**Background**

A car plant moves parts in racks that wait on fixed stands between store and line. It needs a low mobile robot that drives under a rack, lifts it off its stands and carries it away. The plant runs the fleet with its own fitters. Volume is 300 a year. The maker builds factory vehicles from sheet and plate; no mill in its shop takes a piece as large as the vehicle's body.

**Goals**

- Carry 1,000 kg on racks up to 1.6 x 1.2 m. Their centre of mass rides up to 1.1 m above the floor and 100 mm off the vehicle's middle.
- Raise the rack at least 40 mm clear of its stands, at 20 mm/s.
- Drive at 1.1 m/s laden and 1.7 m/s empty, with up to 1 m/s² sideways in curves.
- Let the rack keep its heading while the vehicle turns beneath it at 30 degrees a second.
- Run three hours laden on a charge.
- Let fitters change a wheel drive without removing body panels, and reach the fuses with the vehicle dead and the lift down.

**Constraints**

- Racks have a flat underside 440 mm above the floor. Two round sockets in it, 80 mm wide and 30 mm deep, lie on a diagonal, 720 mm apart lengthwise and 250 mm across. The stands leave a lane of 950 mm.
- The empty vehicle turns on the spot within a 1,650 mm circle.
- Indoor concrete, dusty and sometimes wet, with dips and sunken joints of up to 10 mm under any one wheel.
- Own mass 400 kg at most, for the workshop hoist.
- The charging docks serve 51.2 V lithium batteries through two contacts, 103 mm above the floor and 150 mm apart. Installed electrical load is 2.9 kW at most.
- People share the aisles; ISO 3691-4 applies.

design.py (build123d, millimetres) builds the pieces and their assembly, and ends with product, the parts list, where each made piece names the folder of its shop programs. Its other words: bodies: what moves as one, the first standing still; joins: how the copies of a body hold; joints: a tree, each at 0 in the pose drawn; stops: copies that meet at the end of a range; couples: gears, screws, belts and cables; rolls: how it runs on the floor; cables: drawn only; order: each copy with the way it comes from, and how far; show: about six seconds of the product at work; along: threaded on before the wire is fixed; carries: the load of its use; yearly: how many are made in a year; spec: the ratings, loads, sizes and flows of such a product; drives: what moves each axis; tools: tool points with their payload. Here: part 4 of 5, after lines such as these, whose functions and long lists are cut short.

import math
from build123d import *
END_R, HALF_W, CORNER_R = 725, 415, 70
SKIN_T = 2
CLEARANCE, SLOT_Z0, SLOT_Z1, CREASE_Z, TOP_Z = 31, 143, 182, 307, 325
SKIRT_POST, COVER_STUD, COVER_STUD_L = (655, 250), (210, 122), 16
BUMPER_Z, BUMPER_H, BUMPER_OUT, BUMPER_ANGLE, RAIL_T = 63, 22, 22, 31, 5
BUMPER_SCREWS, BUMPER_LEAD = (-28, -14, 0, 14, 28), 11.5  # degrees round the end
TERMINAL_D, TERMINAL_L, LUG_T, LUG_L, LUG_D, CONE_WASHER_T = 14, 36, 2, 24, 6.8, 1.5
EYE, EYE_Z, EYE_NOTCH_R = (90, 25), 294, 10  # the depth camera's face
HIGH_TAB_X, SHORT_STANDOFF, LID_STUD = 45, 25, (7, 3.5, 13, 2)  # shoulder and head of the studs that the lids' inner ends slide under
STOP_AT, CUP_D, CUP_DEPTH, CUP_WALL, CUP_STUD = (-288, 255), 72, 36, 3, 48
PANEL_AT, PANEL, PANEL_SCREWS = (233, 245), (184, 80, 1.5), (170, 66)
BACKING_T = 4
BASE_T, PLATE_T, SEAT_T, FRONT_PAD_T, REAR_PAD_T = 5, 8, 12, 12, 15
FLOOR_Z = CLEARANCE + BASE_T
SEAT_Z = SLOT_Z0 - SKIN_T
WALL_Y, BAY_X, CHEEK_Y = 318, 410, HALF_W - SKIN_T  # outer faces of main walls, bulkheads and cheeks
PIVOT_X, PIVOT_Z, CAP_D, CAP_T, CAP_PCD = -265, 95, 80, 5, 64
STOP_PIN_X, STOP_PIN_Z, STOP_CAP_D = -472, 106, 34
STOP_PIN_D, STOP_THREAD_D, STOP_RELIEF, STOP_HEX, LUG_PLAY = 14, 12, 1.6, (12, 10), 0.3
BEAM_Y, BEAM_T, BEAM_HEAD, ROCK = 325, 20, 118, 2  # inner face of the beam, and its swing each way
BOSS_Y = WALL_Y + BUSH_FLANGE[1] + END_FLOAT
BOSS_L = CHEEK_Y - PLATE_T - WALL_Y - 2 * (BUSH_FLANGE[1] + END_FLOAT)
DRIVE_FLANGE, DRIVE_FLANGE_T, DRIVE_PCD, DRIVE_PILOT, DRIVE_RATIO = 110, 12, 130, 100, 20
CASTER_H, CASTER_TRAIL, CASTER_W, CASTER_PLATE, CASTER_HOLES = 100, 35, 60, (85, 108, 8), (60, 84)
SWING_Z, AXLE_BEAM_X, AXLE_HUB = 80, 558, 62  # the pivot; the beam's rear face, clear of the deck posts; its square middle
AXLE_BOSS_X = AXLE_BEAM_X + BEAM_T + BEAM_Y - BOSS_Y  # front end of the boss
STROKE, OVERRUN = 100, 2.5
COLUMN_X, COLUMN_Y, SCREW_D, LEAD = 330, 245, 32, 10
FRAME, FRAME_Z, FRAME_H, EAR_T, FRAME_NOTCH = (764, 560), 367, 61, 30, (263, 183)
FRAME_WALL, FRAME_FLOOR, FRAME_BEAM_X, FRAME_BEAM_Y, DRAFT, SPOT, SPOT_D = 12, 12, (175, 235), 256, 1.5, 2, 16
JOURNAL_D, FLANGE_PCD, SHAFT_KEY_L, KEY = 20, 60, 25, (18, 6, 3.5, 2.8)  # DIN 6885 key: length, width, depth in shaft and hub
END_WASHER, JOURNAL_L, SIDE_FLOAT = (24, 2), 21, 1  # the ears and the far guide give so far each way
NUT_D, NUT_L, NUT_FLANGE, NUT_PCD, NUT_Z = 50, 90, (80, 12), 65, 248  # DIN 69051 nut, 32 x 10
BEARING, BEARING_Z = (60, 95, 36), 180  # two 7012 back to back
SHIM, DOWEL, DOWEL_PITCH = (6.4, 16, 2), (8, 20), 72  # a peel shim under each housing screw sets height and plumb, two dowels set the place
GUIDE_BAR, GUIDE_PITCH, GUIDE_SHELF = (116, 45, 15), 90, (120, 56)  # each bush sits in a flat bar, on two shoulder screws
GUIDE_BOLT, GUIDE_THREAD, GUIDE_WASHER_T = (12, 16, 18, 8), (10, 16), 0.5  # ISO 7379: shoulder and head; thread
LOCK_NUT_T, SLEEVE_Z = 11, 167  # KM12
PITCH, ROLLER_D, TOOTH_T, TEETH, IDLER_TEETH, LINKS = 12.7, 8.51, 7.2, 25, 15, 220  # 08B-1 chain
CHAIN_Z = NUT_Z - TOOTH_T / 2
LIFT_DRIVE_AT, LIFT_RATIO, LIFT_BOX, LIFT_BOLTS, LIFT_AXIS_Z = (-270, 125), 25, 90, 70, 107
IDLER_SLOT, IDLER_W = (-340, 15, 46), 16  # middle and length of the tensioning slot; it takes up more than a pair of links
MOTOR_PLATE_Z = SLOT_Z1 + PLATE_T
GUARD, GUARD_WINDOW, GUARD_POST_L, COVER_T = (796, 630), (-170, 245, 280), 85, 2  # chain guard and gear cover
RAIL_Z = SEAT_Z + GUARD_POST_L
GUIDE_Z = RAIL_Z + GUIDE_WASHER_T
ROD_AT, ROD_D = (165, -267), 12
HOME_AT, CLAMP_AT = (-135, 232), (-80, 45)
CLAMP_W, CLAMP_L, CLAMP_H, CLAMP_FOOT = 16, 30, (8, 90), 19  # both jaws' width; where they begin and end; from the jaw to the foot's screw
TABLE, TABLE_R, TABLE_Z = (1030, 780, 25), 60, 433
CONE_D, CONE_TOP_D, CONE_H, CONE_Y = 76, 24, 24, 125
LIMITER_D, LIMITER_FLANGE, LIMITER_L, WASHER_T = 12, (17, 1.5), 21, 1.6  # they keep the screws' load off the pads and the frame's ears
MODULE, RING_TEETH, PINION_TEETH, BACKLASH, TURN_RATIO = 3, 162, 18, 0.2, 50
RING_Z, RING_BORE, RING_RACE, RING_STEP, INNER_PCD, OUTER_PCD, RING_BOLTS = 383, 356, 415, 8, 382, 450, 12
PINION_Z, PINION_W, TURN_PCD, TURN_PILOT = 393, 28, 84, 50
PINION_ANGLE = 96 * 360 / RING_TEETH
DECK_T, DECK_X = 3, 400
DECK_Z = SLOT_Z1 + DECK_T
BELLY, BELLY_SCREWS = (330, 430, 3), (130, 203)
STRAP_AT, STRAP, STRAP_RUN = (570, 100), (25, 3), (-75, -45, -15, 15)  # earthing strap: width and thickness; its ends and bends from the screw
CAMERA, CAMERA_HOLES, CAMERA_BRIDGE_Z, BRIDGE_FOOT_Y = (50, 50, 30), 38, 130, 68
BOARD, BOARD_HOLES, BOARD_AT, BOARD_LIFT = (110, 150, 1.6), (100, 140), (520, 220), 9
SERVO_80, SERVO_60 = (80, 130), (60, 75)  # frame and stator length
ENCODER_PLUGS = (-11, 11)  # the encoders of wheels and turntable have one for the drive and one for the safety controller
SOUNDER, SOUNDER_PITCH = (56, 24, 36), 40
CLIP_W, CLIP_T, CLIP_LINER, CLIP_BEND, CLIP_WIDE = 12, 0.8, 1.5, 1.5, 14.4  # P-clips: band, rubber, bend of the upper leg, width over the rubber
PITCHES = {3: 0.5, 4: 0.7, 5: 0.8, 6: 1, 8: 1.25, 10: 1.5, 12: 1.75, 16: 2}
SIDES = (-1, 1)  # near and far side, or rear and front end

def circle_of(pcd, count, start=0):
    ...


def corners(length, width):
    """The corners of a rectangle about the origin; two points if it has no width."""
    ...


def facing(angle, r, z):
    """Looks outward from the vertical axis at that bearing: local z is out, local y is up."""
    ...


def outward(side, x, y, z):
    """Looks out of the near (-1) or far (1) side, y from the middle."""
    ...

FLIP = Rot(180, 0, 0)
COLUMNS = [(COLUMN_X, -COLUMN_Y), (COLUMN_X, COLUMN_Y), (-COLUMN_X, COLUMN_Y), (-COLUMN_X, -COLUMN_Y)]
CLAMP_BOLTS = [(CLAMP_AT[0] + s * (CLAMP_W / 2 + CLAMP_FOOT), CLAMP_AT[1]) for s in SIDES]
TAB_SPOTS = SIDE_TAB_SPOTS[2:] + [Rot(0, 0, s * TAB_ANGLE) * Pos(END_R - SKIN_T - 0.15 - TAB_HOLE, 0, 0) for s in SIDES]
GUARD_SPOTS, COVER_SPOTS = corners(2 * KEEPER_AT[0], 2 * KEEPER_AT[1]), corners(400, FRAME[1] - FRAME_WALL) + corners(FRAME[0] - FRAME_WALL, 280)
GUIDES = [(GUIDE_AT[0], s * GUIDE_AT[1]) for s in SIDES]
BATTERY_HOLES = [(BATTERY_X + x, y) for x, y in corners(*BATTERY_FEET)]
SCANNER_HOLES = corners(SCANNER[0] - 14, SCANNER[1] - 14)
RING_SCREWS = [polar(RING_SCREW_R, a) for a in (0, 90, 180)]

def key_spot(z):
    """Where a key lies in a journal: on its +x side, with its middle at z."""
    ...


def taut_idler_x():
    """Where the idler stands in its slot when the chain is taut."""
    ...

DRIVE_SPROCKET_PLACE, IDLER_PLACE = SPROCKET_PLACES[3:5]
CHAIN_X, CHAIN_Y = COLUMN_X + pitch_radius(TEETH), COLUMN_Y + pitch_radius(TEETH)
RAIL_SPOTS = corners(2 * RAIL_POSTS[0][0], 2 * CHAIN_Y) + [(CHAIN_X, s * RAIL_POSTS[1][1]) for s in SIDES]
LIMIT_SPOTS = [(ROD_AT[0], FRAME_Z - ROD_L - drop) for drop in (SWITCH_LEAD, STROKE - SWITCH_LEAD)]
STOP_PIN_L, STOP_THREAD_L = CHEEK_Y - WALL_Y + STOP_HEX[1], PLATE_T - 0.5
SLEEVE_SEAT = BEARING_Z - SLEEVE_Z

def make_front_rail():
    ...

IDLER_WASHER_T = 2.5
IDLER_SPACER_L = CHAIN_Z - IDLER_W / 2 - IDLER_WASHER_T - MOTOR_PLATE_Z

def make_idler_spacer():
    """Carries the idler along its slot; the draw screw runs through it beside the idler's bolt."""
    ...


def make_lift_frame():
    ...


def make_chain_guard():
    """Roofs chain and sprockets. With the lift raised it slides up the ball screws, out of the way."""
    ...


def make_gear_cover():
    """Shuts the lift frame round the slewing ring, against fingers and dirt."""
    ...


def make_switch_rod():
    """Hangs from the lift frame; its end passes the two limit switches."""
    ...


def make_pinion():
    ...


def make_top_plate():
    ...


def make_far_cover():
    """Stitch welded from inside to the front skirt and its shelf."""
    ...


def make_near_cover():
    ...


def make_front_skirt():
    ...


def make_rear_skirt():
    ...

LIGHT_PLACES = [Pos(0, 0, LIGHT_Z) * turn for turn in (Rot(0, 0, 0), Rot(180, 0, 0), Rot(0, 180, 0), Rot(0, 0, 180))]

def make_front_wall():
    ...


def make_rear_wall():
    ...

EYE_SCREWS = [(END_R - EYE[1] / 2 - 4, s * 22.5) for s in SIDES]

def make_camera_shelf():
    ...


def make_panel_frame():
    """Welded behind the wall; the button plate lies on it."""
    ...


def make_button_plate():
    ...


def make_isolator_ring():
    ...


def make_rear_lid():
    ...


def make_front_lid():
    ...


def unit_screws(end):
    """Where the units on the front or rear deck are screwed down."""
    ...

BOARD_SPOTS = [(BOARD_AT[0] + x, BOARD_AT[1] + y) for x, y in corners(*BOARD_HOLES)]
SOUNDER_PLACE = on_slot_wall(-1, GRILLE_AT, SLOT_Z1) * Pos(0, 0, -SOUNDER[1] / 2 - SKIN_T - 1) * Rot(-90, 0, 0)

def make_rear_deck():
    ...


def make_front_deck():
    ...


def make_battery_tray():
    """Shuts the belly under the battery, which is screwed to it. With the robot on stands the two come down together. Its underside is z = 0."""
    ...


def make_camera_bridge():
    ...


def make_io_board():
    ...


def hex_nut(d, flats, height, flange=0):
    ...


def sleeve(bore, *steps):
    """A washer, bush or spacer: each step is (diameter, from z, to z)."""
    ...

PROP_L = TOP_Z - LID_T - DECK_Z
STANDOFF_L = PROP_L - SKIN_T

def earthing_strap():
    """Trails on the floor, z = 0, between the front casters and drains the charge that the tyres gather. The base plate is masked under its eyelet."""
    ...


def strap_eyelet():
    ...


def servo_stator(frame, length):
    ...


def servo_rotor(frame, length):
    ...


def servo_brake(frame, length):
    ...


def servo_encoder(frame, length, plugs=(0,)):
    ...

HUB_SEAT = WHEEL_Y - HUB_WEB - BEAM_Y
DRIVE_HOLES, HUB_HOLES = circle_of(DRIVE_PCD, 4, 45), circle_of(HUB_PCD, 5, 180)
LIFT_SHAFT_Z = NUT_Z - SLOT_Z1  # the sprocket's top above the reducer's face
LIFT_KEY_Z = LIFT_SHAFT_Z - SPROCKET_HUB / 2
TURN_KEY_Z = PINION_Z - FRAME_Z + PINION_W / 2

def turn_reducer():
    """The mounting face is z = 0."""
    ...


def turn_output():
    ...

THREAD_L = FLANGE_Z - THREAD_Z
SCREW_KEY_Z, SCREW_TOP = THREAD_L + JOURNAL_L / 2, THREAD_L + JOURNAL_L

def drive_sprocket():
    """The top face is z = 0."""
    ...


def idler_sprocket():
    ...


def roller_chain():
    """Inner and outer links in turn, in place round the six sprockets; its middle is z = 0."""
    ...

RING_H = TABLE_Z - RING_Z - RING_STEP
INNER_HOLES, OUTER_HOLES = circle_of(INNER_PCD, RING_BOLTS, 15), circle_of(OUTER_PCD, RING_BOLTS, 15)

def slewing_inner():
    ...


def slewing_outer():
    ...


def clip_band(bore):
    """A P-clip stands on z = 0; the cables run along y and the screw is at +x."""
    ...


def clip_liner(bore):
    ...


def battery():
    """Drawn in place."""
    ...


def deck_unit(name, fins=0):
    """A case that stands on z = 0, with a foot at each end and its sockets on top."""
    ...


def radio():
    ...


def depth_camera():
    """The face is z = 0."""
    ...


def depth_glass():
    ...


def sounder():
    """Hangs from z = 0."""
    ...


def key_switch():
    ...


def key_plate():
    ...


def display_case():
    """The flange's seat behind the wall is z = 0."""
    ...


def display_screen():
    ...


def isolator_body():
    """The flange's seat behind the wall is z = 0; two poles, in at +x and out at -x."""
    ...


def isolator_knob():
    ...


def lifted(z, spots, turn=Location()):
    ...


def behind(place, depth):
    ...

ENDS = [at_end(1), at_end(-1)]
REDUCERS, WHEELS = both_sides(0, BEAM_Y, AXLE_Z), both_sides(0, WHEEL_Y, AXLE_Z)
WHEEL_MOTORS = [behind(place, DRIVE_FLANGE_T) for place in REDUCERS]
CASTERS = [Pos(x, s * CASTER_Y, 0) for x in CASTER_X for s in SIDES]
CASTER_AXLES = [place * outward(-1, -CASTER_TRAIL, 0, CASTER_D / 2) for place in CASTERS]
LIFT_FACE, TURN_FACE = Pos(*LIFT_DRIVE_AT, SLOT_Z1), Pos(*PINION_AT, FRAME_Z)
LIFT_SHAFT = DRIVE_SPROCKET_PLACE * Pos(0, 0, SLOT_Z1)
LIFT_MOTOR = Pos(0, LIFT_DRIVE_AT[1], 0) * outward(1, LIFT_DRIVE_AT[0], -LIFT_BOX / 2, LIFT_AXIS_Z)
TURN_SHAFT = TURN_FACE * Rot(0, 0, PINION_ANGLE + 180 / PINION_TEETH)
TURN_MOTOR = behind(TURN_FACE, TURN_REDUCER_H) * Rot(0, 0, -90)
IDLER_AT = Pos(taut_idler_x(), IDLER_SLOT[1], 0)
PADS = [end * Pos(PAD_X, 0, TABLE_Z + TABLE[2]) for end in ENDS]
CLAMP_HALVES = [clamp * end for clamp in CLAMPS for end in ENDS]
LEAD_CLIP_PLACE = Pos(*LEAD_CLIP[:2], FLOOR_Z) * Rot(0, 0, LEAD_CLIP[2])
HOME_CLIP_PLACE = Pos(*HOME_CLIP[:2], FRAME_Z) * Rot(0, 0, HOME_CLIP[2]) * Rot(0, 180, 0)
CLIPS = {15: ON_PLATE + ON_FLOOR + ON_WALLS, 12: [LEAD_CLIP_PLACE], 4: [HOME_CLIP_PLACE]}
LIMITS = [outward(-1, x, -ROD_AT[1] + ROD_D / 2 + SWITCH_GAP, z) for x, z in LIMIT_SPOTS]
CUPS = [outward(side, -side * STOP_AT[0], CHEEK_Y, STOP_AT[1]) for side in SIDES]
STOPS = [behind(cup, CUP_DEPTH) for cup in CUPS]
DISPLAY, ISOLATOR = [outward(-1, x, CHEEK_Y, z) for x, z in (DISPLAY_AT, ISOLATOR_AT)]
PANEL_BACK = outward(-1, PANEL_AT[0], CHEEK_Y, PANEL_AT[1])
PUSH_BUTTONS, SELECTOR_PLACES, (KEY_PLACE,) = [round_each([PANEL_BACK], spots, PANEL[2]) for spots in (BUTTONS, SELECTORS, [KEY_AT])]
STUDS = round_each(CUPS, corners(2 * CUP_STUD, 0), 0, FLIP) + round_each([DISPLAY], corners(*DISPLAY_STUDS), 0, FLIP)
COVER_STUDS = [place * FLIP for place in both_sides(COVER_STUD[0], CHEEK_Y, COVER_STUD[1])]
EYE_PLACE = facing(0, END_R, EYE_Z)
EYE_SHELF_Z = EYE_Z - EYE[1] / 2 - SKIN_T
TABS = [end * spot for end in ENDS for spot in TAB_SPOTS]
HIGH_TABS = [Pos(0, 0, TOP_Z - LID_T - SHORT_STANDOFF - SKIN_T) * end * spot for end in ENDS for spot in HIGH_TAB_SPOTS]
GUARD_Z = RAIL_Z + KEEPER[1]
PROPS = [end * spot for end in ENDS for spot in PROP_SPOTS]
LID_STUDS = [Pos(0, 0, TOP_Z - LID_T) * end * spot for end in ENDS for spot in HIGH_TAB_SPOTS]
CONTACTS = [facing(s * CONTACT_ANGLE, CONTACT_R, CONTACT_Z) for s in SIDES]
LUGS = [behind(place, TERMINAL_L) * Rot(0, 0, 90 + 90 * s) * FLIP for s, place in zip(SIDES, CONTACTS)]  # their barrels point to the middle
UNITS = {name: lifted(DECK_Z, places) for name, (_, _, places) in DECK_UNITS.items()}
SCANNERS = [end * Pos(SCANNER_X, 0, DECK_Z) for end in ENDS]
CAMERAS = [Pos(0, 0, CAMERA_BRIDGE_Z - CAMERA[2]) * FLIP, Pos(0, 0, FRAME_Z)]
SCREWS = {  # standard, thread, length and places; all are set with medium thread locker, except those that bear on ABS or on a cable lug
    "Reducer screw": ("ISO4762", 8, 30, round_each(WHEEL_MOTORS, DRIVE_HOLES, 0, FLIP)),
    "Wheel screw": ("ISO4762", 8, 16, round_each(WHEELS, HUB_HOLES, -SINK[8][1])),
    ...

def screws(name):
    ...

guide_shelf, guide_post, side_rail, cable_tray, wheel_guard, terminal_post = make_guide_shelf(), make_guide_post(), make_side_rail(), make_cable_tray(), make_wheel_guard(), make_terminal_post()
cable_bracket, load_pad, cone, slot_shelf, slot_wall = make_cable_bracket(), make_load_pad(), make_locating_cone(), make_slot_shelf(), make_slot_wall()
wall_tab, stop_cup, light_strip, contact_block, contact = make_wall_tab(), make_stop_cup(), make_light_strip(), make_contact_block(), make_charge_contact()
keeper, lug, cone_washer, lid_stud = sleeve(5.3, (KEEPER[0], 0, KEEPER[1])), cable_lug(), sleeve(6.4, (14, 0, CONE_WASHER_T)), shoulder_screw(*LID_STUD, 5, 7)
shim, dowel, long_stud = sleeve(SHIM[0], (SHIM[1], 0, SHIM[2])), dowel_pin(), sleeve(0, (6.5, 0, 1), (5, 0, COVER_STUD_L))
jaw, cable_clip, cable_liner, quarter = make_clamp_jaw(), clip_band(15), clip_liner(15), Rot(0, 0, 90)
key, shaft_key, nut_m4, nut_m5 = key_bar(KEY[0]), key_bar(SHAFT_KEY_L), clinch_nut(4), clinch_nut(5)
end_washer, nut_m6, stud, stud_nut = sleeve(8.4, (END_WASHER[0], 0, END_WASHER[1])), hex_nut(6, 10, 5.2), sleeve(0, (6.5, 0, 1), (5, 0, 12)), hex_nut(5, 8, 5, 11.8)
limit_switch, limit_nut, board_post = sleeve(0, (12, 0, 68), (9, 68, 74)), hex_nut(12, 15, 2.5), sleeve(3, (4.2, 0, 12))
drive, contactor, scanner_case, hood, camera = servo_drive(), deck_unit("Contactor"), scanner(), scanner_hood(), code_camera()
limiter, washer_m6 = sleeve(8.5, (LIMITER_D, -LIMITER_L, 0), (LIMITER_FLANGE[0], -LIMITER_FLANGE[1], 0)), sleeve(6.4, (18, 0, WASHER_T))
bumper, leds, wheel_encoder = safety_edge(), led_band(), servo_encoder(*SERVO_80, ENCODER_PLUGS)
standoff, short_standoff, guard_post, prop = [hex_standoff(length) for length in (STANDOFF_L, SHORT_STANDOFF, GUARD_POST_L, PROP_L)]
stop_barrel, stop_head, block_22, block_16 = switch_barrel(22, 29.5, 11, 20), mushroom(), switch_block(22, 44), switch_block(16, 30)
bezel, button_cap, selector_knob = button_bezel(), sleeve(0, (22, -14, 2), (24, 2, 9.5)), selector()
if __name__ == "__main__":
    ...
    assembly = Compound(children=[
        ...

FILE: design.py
        *[place * shaft_key for place in (LIFT_SHAFT * key_spot(LIFT_KEY_Z), TURN_SHAFT * key_spot(TURN_KEY_Z))],  # Shaft key
        *[behind(place, END_WASHER[1]) * end_washer for place in SCREWS["Shaft end screw"][3]],  # Shaft end washer
        DRIVE_SPROCKET_PLACE * Pos(0, 0, NUT_Z) * drive_sprocket(),  # Drive sprocket-1
        IDLER_AT * Pos(0, 0, MOTOR_PLATE_Z) * make_idler_spacer(),  # Idler spacer-1
        IDLER_AT * Pos(0, 0, CHAIN_Z) * sleeve(12.05, (22, -IDLER_W / 2, IDLER_W / 2)),  # Idler bearing-1
        IDLER_PLACE * Pos(0, 0, CHAIN_Z) * idler_sprocket(),  # Idler sprocket-1
        *[IDLER_AT * Pos(0, 0, z) * sleeve(13, (24, 0, IDLER_WASHER_T)) for z in (SLOT_Z1 - IDLER_WASHER_T, MOTOR_PLATE_Z + IDLER_SPACER_L)],  # Idler washer
        IDLER_AT * Pos(0, 0, SLOT_Z1 - IDLER_WASHER_T) * FLIP * hex_nut(12, 18, 10.8),  # Idler nut-1
        Pos(0, 0, CHAIN_Z) * roller_chain(),  # Chain-1
        *[place * guard_post for place in lifted(SEAT_Z, GUARD_SPOTS + RAIL_SPOTS)],  # Guard standoff
        *[place * keeper for place in lifted(RAIL_Z, GUARD_SPOTS)],  # Chain keeper
        *[Pos(0, s * CHAIN_Y, RAIL_Z) * side_rail for s in SIDES],  # Side rail
        Pos(CHAIN_X, 0, RAIL_Z) * Rot(0, 0, 90) * make_front_rail(),  # Front rail-1
        Pos(0, 0, GUARD_Z) * make_chain_guard(),  # Chain guard-1
        *[place * limit_switch for place in LIMITS],  # Limit switch
        *[outward(-1, x, WALL_Y, z) * limit_nut for x, z in LIMIT_SPOTS],  # Limit switch nut

        Pos(0, 0, FRAME_Z) * make_lift_frame(),  # Lift frame-1
        *[place * guide_post for place in lifted(FRAME_Z, GUIDES)],  # Guide post
        Pos(*ROD_AT, FRAME_Z) * make_switch_rod(),  # Switch rod-1
        *[place * cable_bracket for place in CLAMP_HALVES],  # Cable bracket
        *[place * Pos(-CLAMP_W / 2, 0, 0) * Rot(0, 90, 0) * jaw for place in CLAMP_HALVES],  # Clamp jaw
        *[behind(place, CLAMP_W + 2 * DECK_T) * FLIP * nut_m6 for place in SCREWS["Clamp screw"][3]],  # Clamp nut
        *[place * nut_m6 for place in lifted(FRAME_Z - DECK_T, CLAMP_BOLTS, FLIP)],  # Bracket nut
        *[place * quarter * cable_clip for place in CLIPS[15]],  # Cable clip
        *[place * quarter * cable_liner for place in CLIPS[15]],  # Cable clip liner
        LEAD_CLIP_PLACE * quarter * clip_band(12),  # Lead clip-1
        LEAD_CLIP_PLACE * quarter * clip_liner(12),  # Lead clip liner-1
        HOME_CLIP_PLACE * quarter * clip_band(4),  # Home lead clip-1
        HOME_CLIP_PLACE * quarter * clip_liner(4),  # Home lead clip liner-1
        Pos(*HOME_AT, TABLE_Z - 2) * sleeve(0, (18, -80, 0), (12, -90, -80)),  # Home switch-1
        Pos(*HOME_AT, FRAME_Z) * FLIP * hex_nut(18, 24, 4),  # Home switch nut-1
        TURN_FACE * turn_reducer(),  # Turn reducer-1
        TURN_SHAFT * turn_output(),  # Turn reducer output-1
        TURN_MOTOR * servo_stator(*SERVO_60),  # Turn motor stator-1
        TURN_MOTOR * servo_rotor(*SERVO_60),  # Turn motor rotor-1
        TURN_MOTOR * servo_brake(*SERVO_60),  # Turn brake-1
        TURN_MOTOR * servo_encoder(*SERVO_60, ENCODER_PLUGS),  # Turn encoder-1
        TURN_SHAFT * Pos(0, 0, PINION_Z - FRAME_Z) * make_pinion(),  # Pinion-1
        Pos(0, 0, RING_Z) * slewing_inner(),  # Slewing inner ring-1
        Pos(0, 0, RING_Z + RING_STEP) * slewing_outer(),  # Slewing outer ring-1
        Pos(0, 0, FRAME_Z + FRAME_H) * make_gear_cover(),  # Gear cover-1
        Pos(0, 0, TABLE_Z) * make_top_plate(),  # Top plate-1
        *[place * load_pad for place in PADS],  # Load pad
        *[place * limiter for place in SCREWS["Pad screw"][3]],  # Pad sleeve
        *[place * Pos(0, CONE_Y, 0) * cone for place in PADS],  # Locating cone

        Location() * make_front_skirt(),  # Front skirt-1
        Location() * make_rear_skirt(),  # Rear skirt-1
        Location() * make_near_cover(),  # Near cover-1
        Location() * make_far_cover(),  # Far cover-1
        *[place * long_stud for place in COVER_STUDS],  # Cover stud
        *[end * Pos(0, 0, SEAT_Z) * slot_shelf for end in ENDS],  # Slot shelf
        *[behind(place, 2 * SKIN_T) * FLIP * nut_m4 for place in SCREWS["Slot wall screw"][3]],  # Shelf nut
        *[end * slot_wall for end in ENDS],  # Slot wall
        *[end * bumper for end in ENDS],  # Safety edge
        Location() * make_front_wall(),  # Front wall-1
        Location() * make_rear_wall(),  # Rear wall-1
        *[place * wall_tab for place in [Pos(0, 0, DECK_Z) * tab for tab in TABS] + HIGH_TABS],  # Wall tab
        *[place * FLIP * nut_m5 for place in HIGH_TABS],  # Tab nut
        Pos(0, 0, EYE_SHELF_Z) * make_camera_shelf(),  # Camera shelf-1
        behind(PANEL_BACK, BACKING_T) * make_panel_frame(),  # Panel frame-1
        *[place * stud for place in STUDS],  # Weld stud
        *[place * Pos(0, 0, CUP_WALL) * stud_nut for place in STUDS],  # Stud nut
        *[place * Pos(0, 0, PLATE_T) * stud_nut for place in COVER_STUDS],  # Cover nut
        *[place * light_strip for place in LIGHT_PLACES],  # Light strip
        *[place * leds for place in LIGHT_PLACES],  # LED band
        *[place * stop_cup for place in CUPS],  # Stop cup
        *[place * stop_barrel for place in STOPS],  # Stop button barrel
        *[place * stop_head for place in STOPS],  # Stop button head
        *[behind(place, CUP_WALL) * block_22 for place in STOPS],  # Stop button contacts
        DISPLAY * display_case(),  # Display-1
        DISPLAY * display_screen(),  # Display screen-1
        ISOLATOR * isolator_body(),  # Isolator-1
        ISOLATOR * isolator_knob(),  # Isolator knob-1
        ISOLATOR * Pos(0, 0, SKIN_T) * make_isolator_ring(),  # Isolator ring-1
        PANEL_BACK * make_button_plate(),  # Button plate-1
        *[place * bezel for place in PUSH_BUTTONS],  # Push button bezel
        PUSH_BUTTONS[0] * button_cap,  # Red button-1
        PUSH_BUTTONS[1] * button_cap,  # Green button-1
        PUSH_BUTTONS[2] * button_cap,  # Blue button-1

        *[behind(place, PANEL[2]) * block_22 for place in PUSH_BUTTONS],  # Push button contacts
        *[place * selector_knob for place in SELECTOR_PLACES],  # Selector
        *[behind(place, PANEL[2]) * block_16 for place in SELECTOR_PLACES],  # Selector contacts
        KEY_PLACE * key_plate(),  # Key switch plate-1
        KEY_PLACE * Pos(0, 0, 1) * key_switch(),  # Key switch-1
        behind(KEY_PLACE, PANEL[2]) * block_22,  # Key switch contacts-1
        EYE_PLACE * depth_camera(),  # Depth camera-1
        EYE_PLACE * depth_glass(),  # Depth camera glass-1
        *[Pos(0, 0, DECK_Z + SKIN_T) * place * standoff for place in TABS],  # Lid standoff
        *[place * Pos(0, 0, SKIN_T) * short_standoff for place in HIGH_TABS],  # Short standoff
        *[place * lid_stud for place in LID_STUDS],  # Lid stud
        *[Pos(0, 0, DECK_Z) * place * prop for place in PROPS],  # Inner standoff
        ENDS[0] * make_front_lid(),  # Front lid-1
        ENDS[1] * make_rear_lid(),  # Rear lid-1

        Pos(0, 0, SLOT_Z1) * make_front_deck(),  # Front deck-1
        Pos(0, 0, SLOT_Z1) * make_rear_deck(),  # Rear deck-1
        *[Pos(0, 0, SLOT_Z1) * place * FLIP * nut_m5 for place in TABS + PROPS],  # Clinch nut
        *[place * nut_m4 for place in lifted(SLOT_Z1, unit_screws(1) + unit_screws(-1), FLIP)],  # Unit nut
        *[place * board_post for place in lifted(SLOT_Z1, BOARD_SPOTS)],  # Board standoff
        Pos(*BOARD_AT, DECK_Z + BOARD_LIFT) * make_io_board(),  # IO board-1
        *[place * drive for place in UNITS["Servo drive"]],  # Servo drive
        *[place * contactor for place in UNITS["Contactor"]],  # Contactor
        UNITS["Distribution block"][0] * deck_unit("Distribution block"),  # Distribution block-1
        UNITS["Converter"][0] * deck_unit("Converter", 9),  # Converter-1
        UNITS["Brake release"][0] * deck_unit("Brake release"),  # Brake release-1
        UNITS["Main fuse"][0] * deck_unit("Main fuse"),  # Main fuse-1
        UNITS["Control fuse"][0] * deck_unit("Control fuse"),  # Control fuse-1
        UNITS["Precharge resistor"][0] * deck_unit("Precharge resistor", 3),  # Precharge resistor-1
        UNITS["Computer"][0] * deck_unit("Computer", 19),  # Computer-1
        UNITS["Safety controller"][0] * deck_unit("Safety controller"),  # Safety controller-1
        UNITS["Radio"][0] * radio(),  # Radio-1
        UNITS["Gyro"][0] * deck_unit("Gyro"),  # Gyro-1
        *[place * scanner_case for place in SCANNERS],  # Scanner
        *[place * hood for place in SCANNERS],  # Scanner hood
        SOUNDER_PLACE * sounder(),  # Sounder-1
        Pos(0, 0, CLEARANCE - BELLY[2]) * make_battery_tray(),  # Battery tray-1
        Location() * battery(),  # Battery-1
        Pos(0, 0, FLOOR_Z) * make_camera_bridge(),  # Camera bridge-1
        *[place * camera for place in CAMERAS],  # Code camera
        *[place * contact_block for place in CONTACTS],  # Contact block
        *[place * contact for place in CONTACTS],  # Charge contact
        *[behind(place, WASHER_T) * washer_m6 for place in SCREWS["Contact screw"][3] + SCREWS["Block screw"][3]],  # Contact washer
        *[place * FLIP * terminal_post for place in CONTACTS],  # Terminal post
        *[place * lug for place in LUGS],  # Cable lug
        *[place * Pos(0, 0, LUG_T) * cone_washer for place in LUGS],  # Terminal washer
        Pos(*STRAP_AT) * earthing_strap(),  # Earthing strap-1
        Pos(*STRAP_AT, CLEARANCE) * FLIP * strap_eyelet(),  # Strap eyelet-1

        *screws("Reducer screw"),  # Reducer screw
        *screws("Wheel screw"),  # Wheel screw
        *screws("Caster screw"),  # Caster screw
        *screws("Cable tray screw"),  # Cable tray screw
        *screws("Wheel guard screw"),  # Wheel guard screw
        *screws("Pivot cap screw"),  # Pivot cap screw
        *screws("Axle cap screw"),  # Axle cap screw
        *screws("Stop cap screw"),  # Stop cap screw
        *screws("Housing screw"),  # Housing screw
        *screws("Ball nut screw"),  # Ball nut screw
        *screws("Collar screw"),  # Collar screw
        *screws("Lift reducer screw"),  # Lift reducer screw
        *screws("Motor plate screw"),  # Motor plate screw
        *screws("Shaft end screw"),  # Shaft end screw
        *screws("Idler bolt"),  # Idler bolt
        *screws("Draw screw"),  # Draw screw
        *screws("Rail screw"),  # Rail screw
        *screws("Flange screw"),  # Flange screw
        *screws("Journal screw"),  # Journal screw
        *screws("Post screw"),  # Post screw
        *screws("Turn reducer screw"),  # Turn reducer screw
        *screws("Rod screw"),  # Rod screw
        *screws("Bracket screw"),  # Bracket screw
        *screws("Clamp screw"),  # Clamp screw
        *screws("Clamp foot screw"),  # Clamp foot screw
        *screws("Clip screw"),  # Clip screw
        *screws("Rack camera screw"),  # Rack camera screw
        *screws("Inner ring screw"),  # Inner ring screw
        *screws("Outer ring screw"),  # Outer ring screw
        *screws("Pad screw"),  # Pad screw
        *screws("Cone screw"),  # Cone screw
        *screws("Home target"),  # Home target
        *screws("Floor camera screw"),  # Floor camera screw
        *screws("Bridge screw"),  # Bridge screw
        *screws("Battery screw"),  # Battery screw
        *screws("Belly screw"),  # Belly screw
        *screws("Strap screw"),  # Strap screw
        *screws("Contact screw"),  # Contact screw
        *screws("Terminal screw"),  # Terminal screw
        *screws("Block screw"),  # Block screw
        *screws("Edge screw"),  # Edge screw
        *screws("Apron screw"),  # Apron screw
        *screws("Shelf screw"),  # Shelf screw
        *screws("Slot wall screw"),  # Slot wall screw
        *screws("Front unit screw"),  # Front unit screw
        *screws("Rear unit screw"),  # Rear unit screw
        *screws("Scanner screw"),  # Scanner screw
        *screws("Guard screw"),  # Guard screw
        *screws("Cover screw"),  # Cover screw
        *screws("Sounder screw"),  # Sounder screw
        *screws("Board screw"),  # Board screw
        *screws("Deck screw"),  # Deck screw
        *screws("Panel screw"),  # Panel screw
        *screws("Ring screw"),  # Ring screw
        *screws("Depth camera screw"),  # Depth camera screw
        *screws("Lid screw"),  # Lid screw
    ])


# ======================================================================= Product
def copies(name, first=1, last=None):
    """Copies first to last of a piece; of a screw, all of them if nothing is said."""
    last = last or (len(SCREWS[name][3]) if name in SCREWS and first == 1 else first)
    return [f"{name}-{k}" for k in range(first, last + 1)]


def share(name, k, count):
    """The k-th lot of `count` copies."""
    return copies(name, (k - 1) * count + 1, k * count)


def nth(k, *names):
    return [f"{name}-{k}" for name in names]


def thread(d, start, end, male=False, pitch=None):
    return {"male": male, "d": d, "pitch": pitch or PITCHES[d], "from": list(start), "to": list(end)}


def taps(d, spots, z0, z1):
    return [thread(d, (*spot, z0), (*spot, z1)) for spot in spots]


def axial(d, z0, z1, male=False, pitch=None):
    return [thread(d, (0, 0, z0), (0, 0, z1), male, pitch)]


def tap_at(d, place, z0, z1):
    return thread(d, (place * Pos(0, 0, z0)).position, (place * Pos(0, 0, z1)).position)


def made(name, material, finish, threads=None):
    return {name: {"folder": name.lower().replace(" ", "_"), "material": material, "finish": finish, **({"threads": threads} if threads else {})}}


def bought(name, what, material, finish, grams, threads=None):
    return {name: {"bought": what, "material": material, "finish": finish, "grams": grams, **({"threads": threads} if threads else {})}}


def gearmotor(role, what, grams, reducer_taps, output_taps, output_finish="bright steel"):
    parts = [("reducer", "steel", "bright steel", reducer_taps), ("reducer output", "steel", output_finish, output_taps), ("motor stator", "aluminium", "black paint", None),
             ("motor rotor", "steel", "grey steel", None), ("brake", "steel", "dark grey paint", None), ("encoder", "aluminium", "black plastic", None)]
    return {k: v for (part, material, finish, threads), g in zip(parts, grams) for k, v in bought(f"{role} {part}", what, material, finish, g, threads).items()}


def on_deck(name, what, finish, grams):
    return bought(name, what, "PA6" if "plastic" in finish else "aluminium", finish, grams)


def p_clip(name, bore, band_grams, liner_grams):
    what = f"P-clip {bore} mm, band {CLIP_W} wide, rubber-lined steel, M5"
    return {**bought(name, what, "zinc steel", "zinc steel", band_grams), f"{name} liner": {"bought": what, "material": "rubber", "finish": "black rubber", "grams": liner_grams, "flexible": True}}


def standoff_m5(name, length):
    return bought(name, f"male-female hexagon standoff M5 x {length} + 8, 8 across flats, steel", "steel", "zinc steel", round(0.43 * length), axial(5, 0, -8, True) + axial(5, length, length - 10))


BLUE, BLACK, GREY = "#1d2c8f paint", "black plastic", "grey plastic"
S355, S235, DC01, C45 = "structural steel S355", "mild steel S235", "steel DC01", "steel C45"
AL_PLATE, AL_SHEET = "aluminium 6061-T6", "aluminium 5052-H32"
WHEEL_UNIT = "wheel gearmotor: 48 V 750 W 2.4 Nm brushless servo, 24 V spring brake, safety encoder with two outputs, 20:1 cycloidal reducer"
LIFT_UNIT = "lift gearmotor: 48 V 750 W 2.4 Nm brushless servo, 24 V spring brake, absolute encoder, 25:1 right-angle planetary gearbox"
TURN_UNIT = "turntable gearmotor: 48 V 400 W 1.27 Nm brushless servo, 24 V spring brake, absolute safety encoder with two outputs, 50:1 flat planetary gearbox"
CASTER_UNIT = "twin-wheel swivel castor 80 mm, polyurethane, 100 high, 35 trail, 600 kg"
SCREW_UNIT = "ball screw and nut 32 x 10, thread 205 long, 47.1 kN"
SPHERE_UNIT = "spherical washer DIN 6319 C 21 with its seat DIN 6319 D 23, hardened"
BEARING_UNIT = "matched pair of sealed angular contact ball bearings 7012, 60 x 95 x 36"
RING_UNIT = "sealed four-point slewing ring bearing 356 x 492 x 50, 162 hardened teeth of module 3"
IDLER_UNIT = "idler sprocket 08B-1, 15 teeth, on a sealed ball bearing, bore 12"
SCANNER_UNIT = "safety laser scanner 24 V 7 W, 270 degrees"
EDGE_UNIT = "safety edge 22 x 22 on a rolled rail, two-wire 8k2"
STOP_UNIT = "compact emergency stop switch for a 22 mm hole, 40 mm mushroom, three forced NC contacts"
BUTTON_UNIT = "compact panel push button for a 22 mm hole, one NO contact"
SELECTOR_UNIT = "selector switch 16 mm, spring return (hold-to-run), 1 NO and 1 forced NC contact"
KEY_UNIT = "key selector switch 22 mm, 2 NO, with legend plate"
DISPLAY_UNIT = "touch display 5 inch, 24 V 5 W"
ISOLATOR_UNIT = "battery isolator switch, two poles, 60 V 150 A"
EYE_UNIT = "depth camera 90 x 25 x 25, USB 5 V 2 W"
STRAP_UNIT = "antistatic earthing strap 25 x 3 x 100, conductive rubber, under 1 megohm, with a brass eyelet for M6"
BARREL, FIXING_RING = axial(22, 0, -14, True, 1.5), axial(22, 0, -13, pitch=1.5)

PIECES = {
    **made("Base plate", S355, BLUE), **made("Main wall", S355, BLUE), **made("Bulkhead", S355, BLUE), **made("Gusset", S355, BLUE),
    **made("Middle bulkhead", S355, BLUE), **made("Guide shelf", S355, BLUE), **made("Guide plate", C45, "blackened steel"), **made("Guide link", C45, "blackened steel"),
    **made("Lift seat", S355, BLUE), **made("Rear cheek", S355, BLUE), **made("Front cheek", S355, BLUE), **made("Caster rib", S355, BLUE),
    **made("Front pad", S355, "black paint"), **made("Deck post", S235, BLUE), **made("Skirt post", S235, BLUE),
    **made("Rocker beam", S355, "black paint"), **made("Rocker boss", S355, "black paint"), **made("Rear pad", S355, "black paint"),
    **made("Pivot pin", C45, "bright steel"), **made("Pivot cap", AL_PLATE, "aluminium"), **made("Stop pin", C45, "zinc steel"), **made("Stop cap", AL_PLATE, "aluminium"),
    **made("Wheel hub", C45, "zinc steel"), **made("Cable tray", AL_SHEET, "aluminium"), **made("Wheel guard", AL_SHEET, "black paint"),
    **made("Guide post", C45, "blackened steel"), **made("Lift buffer", "rubber NBR", "black rubber"), **made("Stop collar", C45, "blackened steel"),
    **made("Side rail", "acetal (POM)", BLACK), **made("Front rail", "acetal (POM)", BLACK), **made("Draw lug", S235, "zinc steel"),
    **made("Lift housing", AL_PLATE, "aluminium"), **made("Bearing cap", S235, "zinc steel"), **made("Nut sleeve", C45, "bright steel"),
    **made("Nut sprocket", C45, "blackened steel"), **made("Screw flange", C45, "#a8903c zinc"), **made("Motor plate", S235, "zinc steel"),
    **made("Idler spacer", AL_PLATE, "aluminium"), **made("Lift frame", "aluminium A356", BLUE), **made("Switch rod", S235, "blackened steel"),
    **made("Cable bracket", AL_SHEET, "aluminium"), **made("Clamp jaw", "acetal (POM)", BLACK),
    **made("Pinion", "alloy steel 42CrMo4", "blackened steel"), **made("Top plate", AL_PLATE, "#9a9c9e anodised aluminium"),
    **made("Load pad", "HDPE", "#1c1a1c plastic"), **made("Locating cone", "stainless steel 303", "stainless steel"),
    **made("Front skirt", DC01, BLUE), **made("Rear skirt", DC01, BLUE), **made("Slot shelf", DC01, BLUE), **made("Slot wall", DC01, "#45434a paint"),
    **made("Near cover", DC01, BLUE), **made("Far cover", DC01, BLUE),
    **made("Front wall", DC01, BLUE), **made("Rear wall", DC01, BLUE), **made("Wall tab", DC01, BLUE), **made("Camera shelf", DC01, BLUE), **made("Panel frame", DC01, BLUE),
    **made("Button plate", AL_SHEET, "#b9bcc2 anodised aluminium"), **made("Stop cup", "ABS", "#c99a12 plastic"), **made("Isolator ring", AL_PLATE, "#1f45e6 anodised aluminium"),
    **made("Light strip", "acrylic", "#f6c4ff plastic"), **made("Front lid", "ABS", BLUE), **made("Rear lid", "ABS", BLUE),
    **made("Chain guard", AL_SHEET, "black anodised aluminium"), **made("Gear cover", AL_SHEET, "black anodised aluminium"), **made("Front deck", AL_SHEET, "aluminium"), **made("Rear deck", AL_SHEET, "aluminium"),
    **made("Battery tray", AL_SHEET, "aluminium"), **made("Camera bridge", AL_SHEET, "aluminium"),
    **made("Contact block", "acetal (POM)", "#d8d8d4 plastic"), **made("Charge contact", "copper", "copper"), **made("Terminal post", "copper", "copper"), **made("IO board", "FR4", "green plastic"),
    **made("Axle beam", S355, "black paint"), **made("Rear axle lug", S355, BLUE), **made("Front axle lug", S355, BLUE), **made("Rib brace", S355, BLUE), **made("Axle cap", AL_PLATE, "aluminium"),

    **gearmotor("Wheel", WHEEL_UNIT, (2000, 1700, 2100, 650, 600, 150), None, taps(8, HUB_HOLES, HUB_SEAT, HUB_SEAT - 11.8), "#6b4a32 steel"),
    **bought("Wheel reducer plug", WHEEL_UNIT, "steel", "bright steel", 15),
    **bought("Wheel tread", "press-on tyre 180 x 55 x 125 H7, cast polyurethane 93 Shore A on a steel band, ground, 600 kg", "polyurethane", "#77703f plastic", 1300),
    **gearmotor("Lift", LIFT_UNIT, (3300, 900, 2100, 650, 600, 150), taps(8, corners(LIFT_BOLTS, LIFT_BOLTS), 0, -16), axial(8, LIFT_SHAFT_Z - 0.5, LIFT_SHAFT_Z - 18.5)),
    **gearmotor("Turn", TURN_UNIT, (2700, 900, 900, 250, 350, 100), taps(6, circle_of(TURN_PCD, 4, PINION_ANGLE + 45), 0, -11),
                axial(8, TURN_KEY_Z + PINION_W / 2 - 0.5, TURN_KEY_Z + PINION_W / 2 - 18.5)),
    **bought("Caster plate", CASTER_UNIT, "steel", "zinc steel", 640),
    **bought("Caster fork", CASTER_UNIT, "steel", "zinc steel", 540), **bought("Caster wheel", CASTER_UNIT, "polyurethane", "#4d4a36 plastic", 740),
    **bought("Pivot bush", "flanged composite bush 25 x 28 x 21.5, flange 35", "mild steel strip with sintered bronze and PTFE lining", "tin-plated steel", 24),
    **bought("Guide bush", "flanged composite bush 30 x 34 x 16, flange 42", "mild steel strip with sintered bronze and PTFE lining", "tin-plated steel", 31),
    **bought("Guide screw", "shoulder screw 12 x 16, M10, ISO 7379, 12.9", "alloy steel 12.9", "blackened steel", 37, axial(GUIDE_THREAD[0], 0, -GUIDE_THREAD[1], True)),
    **bought("Guide washer", "shim ring 12 x 18 x 0.5, steel, DIN 988", "steel", "bright steel", 0.6),
    **bought("Housing shim", "laminated peel shim washer 6.4 x 16 x 2, layers of 0.05, stainless steel", "stainless steel 304", "stainless steel", 2.6),
    **bought("Spherical washer", SPHERE_UNIT, "steel", "blackened steel", 21), **bought("Spherical seat", SPHERE_UNIT, "steel", "blackened steel", 27),
    **bought("Sliding washer", "composite thrust washer 22 x 38 x 1.5", "mild steel strip with sintered bronze and PTFE lining", "tin-plated steel", 9),
    **bought("Chain keeper", "round spacer 16 x 35, bore 5.3, zinc steel", "steel", "zinc steel", 49),
    **bought("Ball screw", SCREW_UNIT, "bearing steel", "bright steel", 1170, axial(SCREW_D, 0, THREAD_L, True, LEAD) + axial(8, SCREW_TOP, SCREW_TOP - 18) + axial(10, -7.5, 16.5)),
    **bought("Ball nut", SCREW_UNIT, "bearing steel", "grey steel", 935, axial(SCREW_D, NUT_FLANGE[1] - NUT_L, NUT_FLANGE[1], pitch=LEAD)),
    **bought("Bearing inner ring", BEARING_UNIT, "bearing steel", "bright steel", 400), **bought("Bearing outer ring", BEARING_UNIT, "bearing steel", "bright steel", 440),
    **bought("Bearing lock nut", "slotted lock nut KM12, M60 x 2, self-locking", "steel", "blackened steel", 170, axial(BEARING[0], 0, LOCK_NUT_T, pitch=2)),
    **bought("Screw key", f"parallel key DIN6885 A 6 x 6 x {KEY[0]}, steel C45", C45, "bright steel", 5),
    **bought("Shaft key", f"parallel key DIN6885 A 6 x 6 x {SHAFT_KEY_L}, steel C45", C45, "bright steel", 7),
    **{k: v for name in ("Shaft end washer", "Journal washer") for k, v in bought(name, "large or penny washer ISO7093 M8, 24 x 2, zinc steel", "steel", "zinc steel", 6).items()},
    **bought("Contact washer", "large or penny washer ISO7093 M6, 18 x 1.6, zinc steel", "steel", "zinc steel", 3),
    **{k: v for name in ("Pad sleeve", "Flange sleeve") for k, v in bought(name, "headed compression limiter for M8, 12 x 21, head 17, zinc steel", "steel", "zinc steel", 11).items()},
    **bought("Cable lug", "crimp lug for 10 mm2 with a wide palm, hole 6.4, tinned", "copper", "tin-plated copper", 5),
    **bought("Terminal washer", "conical spring washer DIN 6796 M6, 14 x 1.5", "spring steel", "zinc steel", 1.4),  # drawn pressed flat
    **bought("Earthing strap", STRAP_UNIT, "rubber", "black rubber", 9), **bought("Strap eyelet", STRAP_UNIT, "brass", "nickel", 3),
    **bought("Drive sprocket", "sprocket 08B-1, 25 teeth, hardened, bore 20, keyway 6", C45, "blackened steel", 800),
    **bought("Idler sprocket", IDLER_UNIT, C45, "blackened steel", 150), **bought("Idler bearing", IDLER_UNIT, "bearing steel", "bright steel", 35),
    **bought("Chain", f"roller chain 08B-1, simplex, {LINKS} pitches", "steel", "grey steel", 1950),
    **bought("Slewing inner ring", RING_UNIT, "steel", "grey steel", 10800),
    **bought("Slewing outer ring", RING_UNIT, "steel", "grey steel", 14800, taps(10, OUTER_HOLES, RING_H, RING_H - 25)),
    **p_clip("Cable clip", 15, 6.6, 1.6), **p_clip("Lead clip", 12, 5.9, 1.3), **p_clip("Home lead clip", 4, 3.9, 0.5),
    **bought("Limit switch", "fail-safe inductive proximity switch M12 x 1, 24 V, 4 mm, two OSSD outputs, PL d", "brass", "nickel", 30, axial(12, 0, 68, True, 1)),
    **bought("Limit switch nut", "hex lock nut M12x1, 15 across flats, 2.5 high", "brass", "nickel", 2, axial(12, 0, 2.5, pitch=1)),
    **bought("Home switch", "inductive proximity switch M18 x 1, 24 V, 5 mm, ferrous only", "brass", "dark nickel", 70, axial(18, 0, -80, True, 1)),
    **bought("Home switch nut", "hex lock nut M18x1, 24 across flats, 4 high", "brass", "dark nickel", 7, axial(18, 0, 4, pitch=1)),

    **bought("Battery", "lithium iron phosphate battery 51.2 V 54 Ah, 150 A peak, with protection board, thermistors, fuse and switched charge port", "steel", "dark grey paint", 32000,
             taps(6, BATTERY_HOLES, CLEARANCE, CLEARANCE + 12)),
    **on_deck("Servo drive", "servo drive 48 V, 25 A, 75 A peak, CANopen, two-channel safe torque off with safe brake control, brake release input", "dark grey paint", 560),
    **on_deck("Converter", "DC converter 48 V to 24 V, 240 W", "aluminium", 450), **on_deck("Contactor", "DC contactor 80 V 150 A, 24 V coil, mirror contact", BLACK, 430),
    **on_deck("Distribution block", "covered two-pole distribution block 80 V 160 A, six ways a pole", BLACK, 240),
    **on_deck("Brake release", "brake release unit with enable loop, force-guided monitor contact and its own standby battery, 24 V 2 Ah, protection board and thermistor", BLACK, 600),
    **on_deck("Main fuse", "fuse 63 A 80 V in a holder", BLACK, 90), **on_deck("Control fuse", "fuse 10 A 80 V in a holder", BLACK, 30),
    **on_deck("Precharge resistor", "precharge resistor 22 ohm 50 W", "#b89a48 anodised aluminium", 60),
    **on_deck("Computer", "fanless navigation computer 24 V 35 W", "black paint", 1200),
    **on_deck("Safety controller", "modular safety controller 24 V 12 W, six two-channel outputs, safe speed, direction and position monitor for three encoders", "yellow plastic", 950),
    **on_deck("Radio", "industrial WLAN client 24 V 5 W with two antennas", BLACK, 180), **on_deck("Gyro", "inertial sensor 24 V 1 W, CAN", "#c8641e paint", 60),
    **bought("Scanner", SCANNER_UNIT, "aluminium", "yellow paint", 850, taps(4, SCANNER_HOLES, 0, 7)), **bought("Scanner hood", SCANNER_UNIT, "PC", "#0c0c10 plastic", 150),
    **bought("Code camera", "code reading camera with ring light, 24 V 4 W", "aluminium", "black paint", 160, taps(4, corners(CAMERA_HOLES, CAMERA_HOLES), 0, -CAMERA[2])),
    **bought("Depth camera", EYE_UNIT, "aluminium", "aluminium", 70, [tap_at(3, Pos(y, -EYE[1] / 2, x - END_R) * Rot(90, 0, 0), 0, -6) for x, y in EYE_SCREWS]),
    **bought("Depth camera glass", EYE_UNIT, "glass", "#3a3d42 plastic", 3),
    **bought("Sounder", "voice sounder 24 V 3 W", "ABS", BLACK, 60, taps(4, corners(SOUNDER_PITCH, 0), 0, -7)),
    **bought("Safety edge", EDGE_UNIT, "aluminium", "#39343a rubber", 450, [tap_at(4, facing(a, END_R, BUMPER_Z), 0, RAIL_T) for a in BUMPER_SCREWS]),
    **bought("LED band", "flexible RGB LED band 24 V 6 W, self-adhesive", "silicone", "#f6c4ff plastic", 60),
    **bought("Stop button barrel", STOP_UNIT, "PA6", BLACK, 14, BARREL), **bought("Stop button head", STOP_UNIT, "PC", "#d8281a plastic", 14),
    **bought("Stop button contacts", STOP_UNIT, "PA6", GREY, 25, FIXING_RING),
    **bought("Push button bezel", BUTTON_UNIT, "PA6", BLACK, 3), **bought("Push button contacts", BUTTON_UNIT, "PA6", GREY, 15, FIXING_RING),
    **bought("Red button", BUTTON_UNIT, "PC", "#d8281a plastic", 11, BARREL), **bought("Green button", BUTTON_UNIT, "PC", "#3c9c1e plastic", 11, BARREL),
    **bought("Blue button", BUTTON_UNIT, "PC", "#2848d8 plastic", 11, BARREL),
    **bought("Selector", SELECTOR_UNIT, "PA6", BLACK, 7, axial(16, 0, -14, True, 1)), **bought("Selector contacts", SELECTOR_UNIT, "PA6", GREY, 8, axial(16, 0, -13, pitch=1)),
    **bought("Key switch", KEY_UNIT, "zinc", "chrome", 45, BARREL), **bought("Key switch plate", KEY_UNIT, "aluminium", "#8e9096 paint", 4),
    **bought("Key switch contacts", KEY_UNIT, "PA6", GREY, 22, FIXING_RING),
    **bought("Display", DISPLAY_UNIT, "ABS", BLACK, 260), **bought("Display screen", DISPLAY_UNIT, "glass", "#f0a8ff plastic", 35),
    **bought("Isolator", ISOLATOR_UNIT, "PA6-GF30", BLACK, 380, taps(4, RING_SCREWS, 0, -7)), **bought("Isolator knob", ISOLATOR_UNIT, "PA6", BLACK, 30),

    **{name: {"bought": f"{standard} M{d}x{length}", "finish": "zinc steel"} for name, (standard, d, length, _) in SCREWS.items()},
    "Apron screw": {"bought": "ISO7380 M8x10", "finish": "blackened steel"},
    "Housing dowel": {"bought": "ISO2338 {}x{}".format(*DOWEL)},
    "Idler washer": {"bought": "ISO7089 M12"}, "Idler nut": {"bought": "ISO4032 M12"}, "Bracket nut": {"bought": "ISO4032 M6"}, "Clamp nut": {"bought": "ISO4032 M6"},
    **{name: {"bought": "CLINCH M5"} for name in ("Clinch nut", "Tab nut")}, **{name: {"bought": "CLINCH M4"} for name in ("Unit nut", "Shelf nut", "Tray nut")},
    "Board standoff": {"bought": "STANDOFF M3x12"},
    **bought("Weld stud", "weld stud M5 x 12, ISO 13918 PT, steel 4.8, copper plated", S235, "copper plated steel", 2, axial(5, 2, 12, True)),
    **bought("Cover stud", f"weld stud M5 x {COVER_STUD_L}, ISO 13918 PT, steel 4.8, copper plated", S235, "copper plated steel", 2.5, axial(5, 2, COVER_STUD_L, True)),
    **{k: v for name in ("Stud nut", "Cover nut") for k, v in bought(name, "serrated flange nut M5, class 8, zinc plated", "steel", "zinc steel", 2, axial(5, 0, 5)).items()},
    **standoff_m5("Lid standoff", STANDOFF_L), **standoff_m5("Short standoff", SHORT_STANDOFF), **standoff_m5("Guard standoff", GUARD_POST_L), **standoff_m5("Inner standoff", PROP_L),
    **bought("Lid stud", "low-head shoulder screw 7 x 3.5, M5, head 13 x 2", "steel", "zinc steel", 4, axial(5, 0, -7, True)),
    **bought("Grommet", "open grommet, hole 30, plate 8, bore 24", "rubber EPDM", "black rubber", 5),
}
PIECES["Nut sleeve"]["threads"] = axial(BEARING[0], 0, SLEEVE_SEAT - 1, True, 2)

PIECES["Main wall"]["threads"] = [thread(12, (*spot, 0), (*spot, PLATE_T), pitch=1) for spot in LIMIT_SPOTS]
PIECES["Stop pin"]["threads"] = axial(STOP_THREAD_D, STOP_RELIEF, STOP_THREAD_L, True, 1)
PIECES["Rear cheek"]["threads"] = [thread(STOP_THREAD_D, (STOP_PIN_X, STOP_PIN_Z, 0), (STOP_PIN_X, STOP_PIN_Z, PLATE_T), pitch=1)]
PIECES["Lift frame"]["threads"] = [thread(18, (*HOME_AT, 0), (*HOME_AT, FRAME_FLOOR), pitch=1)]

SIDE_NAMES, CASTER_NAMES = ("near", "far"), ("rear near", "rear far", "front near", "front far")
BODIES = {"chassis": ["Base plate-1"]}
BODIES["front axle"] = ["Axle beam-1", "Rocker boss-3"] + copies("Front pad", 1, 2) + share("Pivot bush", 3, 2) + copies("Caster plate", 3, 4) + share("Caster screw", 2, 8)
for k, side in enumerate(SIDE_NAMES, 1):
    BODIES[f"{side} rocker"] = (nth(k, "Rocker beam", "Rocker boss", "Rear pad", "Wheel reducer", "Wheel motor stator", "Wheel brake", "Wheel encoder", "Caster plate")
                                + share("Pivot bush", k, 2) + share("Reducer screw", k, 4) + share("Caster screw", k, 4))
    BODIES[f"{side} wheel"] = nth(k, "Wheel hub", "Wheel tread", "Wheel reducer output", "Wheel reducer plug") + share("Wheel screw", k, 5)
    BODIES[f"{side} wheel rotor"] = nth(k, "Wheel motor rotor")
for k, caster in enumerate(CASTER_NAMES, 1):
    BODIES[f"{caster} fork"], BODIES[f"{caster} caster"] = nth(k, "Caster fork"), nth(k, "Caster wheel")
    BODIES[f"nut {k}"] = nth(k, "Nut sleeve", "Nut sprocket", "Ball nut", "Bearing inner ring", "Bearing lock nut") + share("Ball nut screw", k, 6)
BODIES["lift sprocket"] = nth(1, "Drive sprocket", "Lift reducer output", "Shaft key", "Shaft end washer", "Shaft end screw")
BODIES["lift rotor"], BODIES["idler"], BODIES["turn rotor"] = ["Lift motor rotor-1"], ["Idler sprocket-1"], ["Turn motor rotor-1"]
BODIES["lift"] = (nth(1, "Lift frame", "Gear cover", "Switch rod", "Home lead clip", "Home lead clip liner", "Home switch", "Home switch nut", "Turn reducer", "Turn motor stator", "Turn brake", "Turn encoder", "Slewing inner ring")
                  + [c for name in ("Ball screw", "Stop collar", "Screw key", "Screw flange", "Journal washer", "Spherical washer", "Spherical seat", "Sliding washer") for c in copies(name, 1, 4)]
                  + copies("Flange sleeve", 1, 16) + [c for name in ("Guide post", "Cable bracket", "Clamp jaw", "Clamp screw", "Clamp nut", "Bracket nut") for c in copies(name, 1, 2)]
                  + ["Code camera-2", copies("Clip screw")[-1]]
                  + [c for name in ("Collar", "Flange", "Journal", "Post", "Turn reducer", "Rod", "Bracket", "Rack camera", "Inner ring", "Cover") for c in copies(f"{name} screw")])
BODIES["pinion"] = nth(1, "Pinion", "Turn reducer output") + nth(2, "Shaft key", "Shaft end washer", "Shaft end screw")
BODIES["turntable"] = (nth(1, "Top plate", "Slewing outer ring", "Home target") + copies("Load pad", 1, 2) + copies("Locating cone", 1, 2)
                       + copies("Outer ring screw") + copies("Pad sleeve", 1, 16) + copies("Pad screw") + copies("Cone screw"))

X, Y, Z = [1, 0, 0], [0, 1, 0], [0, 0, 1]


def hinge(name, on, at, axis, **more):
    return {"name": name, "type": "hinge", "on": on, "moves": name, "at": list(at), "axis": axis, **more}


JOINTS = [{"name": "lift", "type": "slide", "on": "chassis", "moves": "lift", "at": [*GUIDES[0], GUIDE_Z + GUIDE_BAR[2] / 2], "axis": Z, "range": [-STROKE, OVERRUN]},
          hinge("turntable", "lift", (0, 0, RING_Z + RING_H / 2), Z), hinge("pinion", "lift", TURN_FACE.position, Z), hinge("turn rotor", "lift", TURN_MOTOR.position, Z),
          hinge("lift sprocket", "chassis", LIFT_FACE.position, Z), hinge("lift rotor", "chassis", LIFT_MOTOR.position, Y), hinge("idler", "chassis", (taut_idler_x(), IDLER_SLOT[1], CHAIN_Z), Z)]
COUPLES, STOPS_AT = [], [{"joint": "lift", "at": -STROKE, "between": ["Stop collar-1", "Lift buffer-1"]}, {"joint": "lift", "at": OVERRUN, "between": ["Stop collar-1", "Ball nut-1"]}]
for k, side in enumerate(SIDE_NAMES, 1):
    JOINTS += [hinge(f"{side} rocker", "chassis", (PIVOT_X, SIDES[k - 1] * (BOSS_Y + BOSS_L / 2), PIVOT_Z), Y, range=[-ROCK, ROCK]),  # follows an uneven floor
               hinge(f"{side} wheel", f"{side} rocker", REDUCERS[k - 1].position, Y), hinge(f"{side} wheel rotor", f"{side} rocker", WHEEL_MOTORS[k - 1].position, Y)]
    COUPLES += [{"follows": f"{side} wheel rotor", "drive": f"{side} wheel", "ratio": -DRIVE_RATIO, "between": nth(k, "Wheel motor rotor", "Wheel reducer output"), "unit": True}]
    STOPS_AT += [{"joint": f"{side} rocker", "at": s * ROCK, "between": nth(k, "Rocker beam", "Stop pin")} for s in SIDES]
JOINTS += [hinge("front axle", "chassis", (AXLE_BOSS_X - BOSS_L / 2, 0, SWING_Z), X, range=[-ROCK, ROCK])]  # follows a warped floor
STOPS_AT += [{"joint": "front axle", "at": -s * ROCK, "between": ["Axle beam-1", f"Caster rib-{k}"]} for k, s in enumerate(SIDES, 1)]
for k, caster in enumerate(CASTER_NAMES, 1):
    JOINTS += [hinge(f"{caster} fork", f"{SIDE_NAMES[k - 1]} rocker" if k < 3 else "front axle", CASTERS[k - 1].position + Vector(0, 0, CASTER_H - 10), Z),
               hinge(f"{caster} caster", f"{caster} fork", CASTER_AXLES[k - 1].position, Y), hinge(f"nut {k}", "chassis", (*COLUMNS[k - 1], BEARING_Z + BEARING[2] / 2), Z)]
    COUPLES += [{"follows": f"nut {k}", "drive": "lift", "ratio": -360 / LEAD, "between": nth(k, "Ball nut", "Ball screw"), "unit": True}]
COUPLES += [*[{"follows": f"nut {k}", "drive": f"nut {k + 1}", "between": copies("Nut sprocket", k, k + 1), "belt": "Chain-1"} for k in (1, 2)],
            {"follows": "lift sprocket", "drive": "nut 3", "between": ["Drive sprocket-1", "Nut sprocket-3"], "belt": "Chain-1", "crossed": True},
            {"follows": "idler", "drive": "nut 4", "between": ["Idler sprocket-1", "Nut sprocket-4"], "belt": "Chain-1"},
            {"follows": "lift rotor", "drive": "lift sprocket", "ratio": LIFT_RATIO, "between": ["Lift motor rotor-1", "Lift reducer output-1"], "unit": True},
            {"follows": "pinion", "drive": "turntable", "ratio": -RING_TEETH / PINION_TEETH, "between": ["Pinion-1", "Slewing outer ring-1"]},
            {"follows": "turn rotor", "drive": "pinion", "ratio": TURN_RATIO, "between": ["Turn motor rotor-1", "Turn reducer output-1"], "unit": True}]


def joined(how, one, *others):
    return [[other, one, how] for group in others for other in ([group] if isinstance(group, str) else group)]


FRONT_NUTS, GUIDE_BARS, COVERS = len(unit_screws(1)), nth(1, "Guide plate", "Guide link"), nth(1, "Near cover", "Far cover")
UNIT_NUTS = copies("Unit nut", 1, FRONT_NUTS), copies("Unit nut", FRONT_NUTS + 1, FRONT_NUTS + len(unit_screws(-1)))
DECK_NUTS = [share("Clinch nut", k, len(TAB_SPOTS)) + share("Clinch nut", len(TAB_SPOTS) + k, 2) for k in (1, 2)]
AXLE_LUGS = nth(1, "Rear axle lug", "Front axle lug")
JOINS = (joined("weld", "Base plate-1", copies("Main wall", 1, 2), copies("Bulkhead", 1, 2), copies("Gusset", 1, 4), copies("Caster rib", 1, 2), copies("Deck post", 1, 12), copies("Skirt post", 1, 4))
         + joined("weld", "Middle bulkhead-1", "Base plate-1", copies("Main wall", 1, 2), copies("Guide shelf", 1, 2)) + joined("weld", "Motor plate-1", "Draw lug-1")
         + joined("weld", "Main wall-1", copies("Bulkhead", 1, 2), copies("Gusset", 3, 4), "Lift seat-2", "Lift seat-4")
         + joined("weld", "Main wall-2", copies("Bulkhead", 1, 2), copies("Gusset", 1, 2), "Lift seat-1", "Lift seat-3")
         + joined("weld", "Bulkhead-1", copies("Lift seat", 1, 2), copies("Rib brace", 1, 2), copies("Caster rib", 1, 2)) + joined("weld", "Bulkhead-2", copies("Lift seat", 3, 4))
         + joined("weld", "Base plate-1", AXLE_LUGS, copies("Rib brace", 1, 2))
         + joined("weld", "Axle beam-1", "Rocker boss-3", copies("Front pad", 1, 2)) + joined("press", "Rocker boss-3", share("Pivot bush", 3, 2))
         + joined("weld", "Lift seat-1", "Gusset-2", "Front cheek-2") + joined("weld", "Lift seat-2", "Gusset-3", "Front cheek-1")
         + joined("weld", "Lift seat-3", "Gusset-1", "Rear cheek-2") + joined("weld", "Lift seat-4", "Gusset-4", "Rear cheek-1")
         + joined("weld", "Front skirt-1", "Slot shelf-1") + joined("weld", "Rear skirt-1", "Slot shelf-2")
         + joined("weld", "Front wall-1", "Rear wall-1", copies("Wall tab", 1, 6), copies("Wall tab", 13, 14), "Camera shelf-1", "Panel frame-1", copies("Weld stud", 3, 4))
         + joined("weld", "Rear wall-1", copies("Wall tab", 7, 12), copies("Wall tab", 15, 16), copies("Weld stud", 1, 2), copies("Weld stud", 5, 6))
         + joined("glue", "Front wall-1", copies("LED band", 1, 2), copies("Light strip", 1, 2)) + joined("glue", "Rear wall-1", copies("LED band", 3, 4), copies("Light strip", 3, 4))
         + joined("press", "Front deck-1", DECK_NUTS[0], copies("Board standoff", 1, 4), UNIT_NUTS[0]) + joined("press", "Rear deck-1", DECK_NUTS[1], UNIT_NUTS[1])
         + joined("press", "Isolator-1", "Isolator knob-1"))
for k in (1, 2):
    JOINS += (joined("weld", f"Rib brace-{k}", nth(k, "Caster rib", "Main wall")) + joined("weld", f"Caster rib-{k}", AXLE_LUGS) + joined("weld", f"Rocker beam-{k}", nth(k, "Rocker boss", "Rear pad"))
              + joined("press", f"Rocker boss-{k}", share("Pivot bush", k, 2))
              + joined("press", GUIDE_BARS[k - 1], f"Guide bush-{k}") + joined("press", f"Cable tray-{k}", share("Tray nut", k, 2))
              + joined("weld", f"Main wall-{k}", f"Guide shelf-{k}") + joined("weld", COVERS[k - 1], "Front skirt-1", "Slot shelf-1", f"Cover stud-{k}")
              + joined("press", f"Wheel hub-{k}", f"Wheel tread-{k}") + joined("press", f"Slot shelf-{k}", share("Shelf nut", k, 6)))
for k in range(1, 5):
    JOINS += joined("press", f"Nut sleeve-{k}", f"Bearing inner ring-{k}") + joined("glue", "Base plate-1", f"Lift buffer-{k}")
    JOINS += joined("press", f"Lift seat-{(2, 1, 3, 4)[k - 1]}", share("Housing dowel", k, 2))
    JOINS += joined("glue", "Lift frame-1", f"Sliding washer-{k}") + joined("press", f"Wall tab-{len(TABS) + k}", f"Tab nut-{k}")


def put(names, way=Z, travel=300, **more):
    return {"put": [names] if isinstance(names, str) else names, "from": [round(v, 6) for v in way], "travel": travel, **more}


def first(*names):
    return {"put": list(names)}


def group(name, *steps):
    return {"group": name, "steps": list(steps)}


def normal(place, sign=1):
    return list(Plane(place).z_dir * sign)


def screw_in(name, k=1, count=None, travel=None):
    """Steps for the k-th lot of a screw, one for each direction that its copies come from."""
    _, _, length, places = SCREWS[name]
    count, ways = count or len(places), {}
    for copy, place in zip(share(name, k, count), places[(k - 1) * count:]):
        ways.setdefault(tuple(round(v, 6) for v in normal(place)), []).append(copy)
    return [put(names, way, travel or length + 2) for way, names in ways.items()]


def caster_screws(k):
    """The two screws over the axle go in past its nuts."""
    return [{"put": share("Caster screw", 2 * k - 1, 2), "path": [[0, 0, -24], [-24, 0, 0], [0, 0, -80]]}, *screw_in("Caster screw", 2 * k, 2, CASTER_H)]
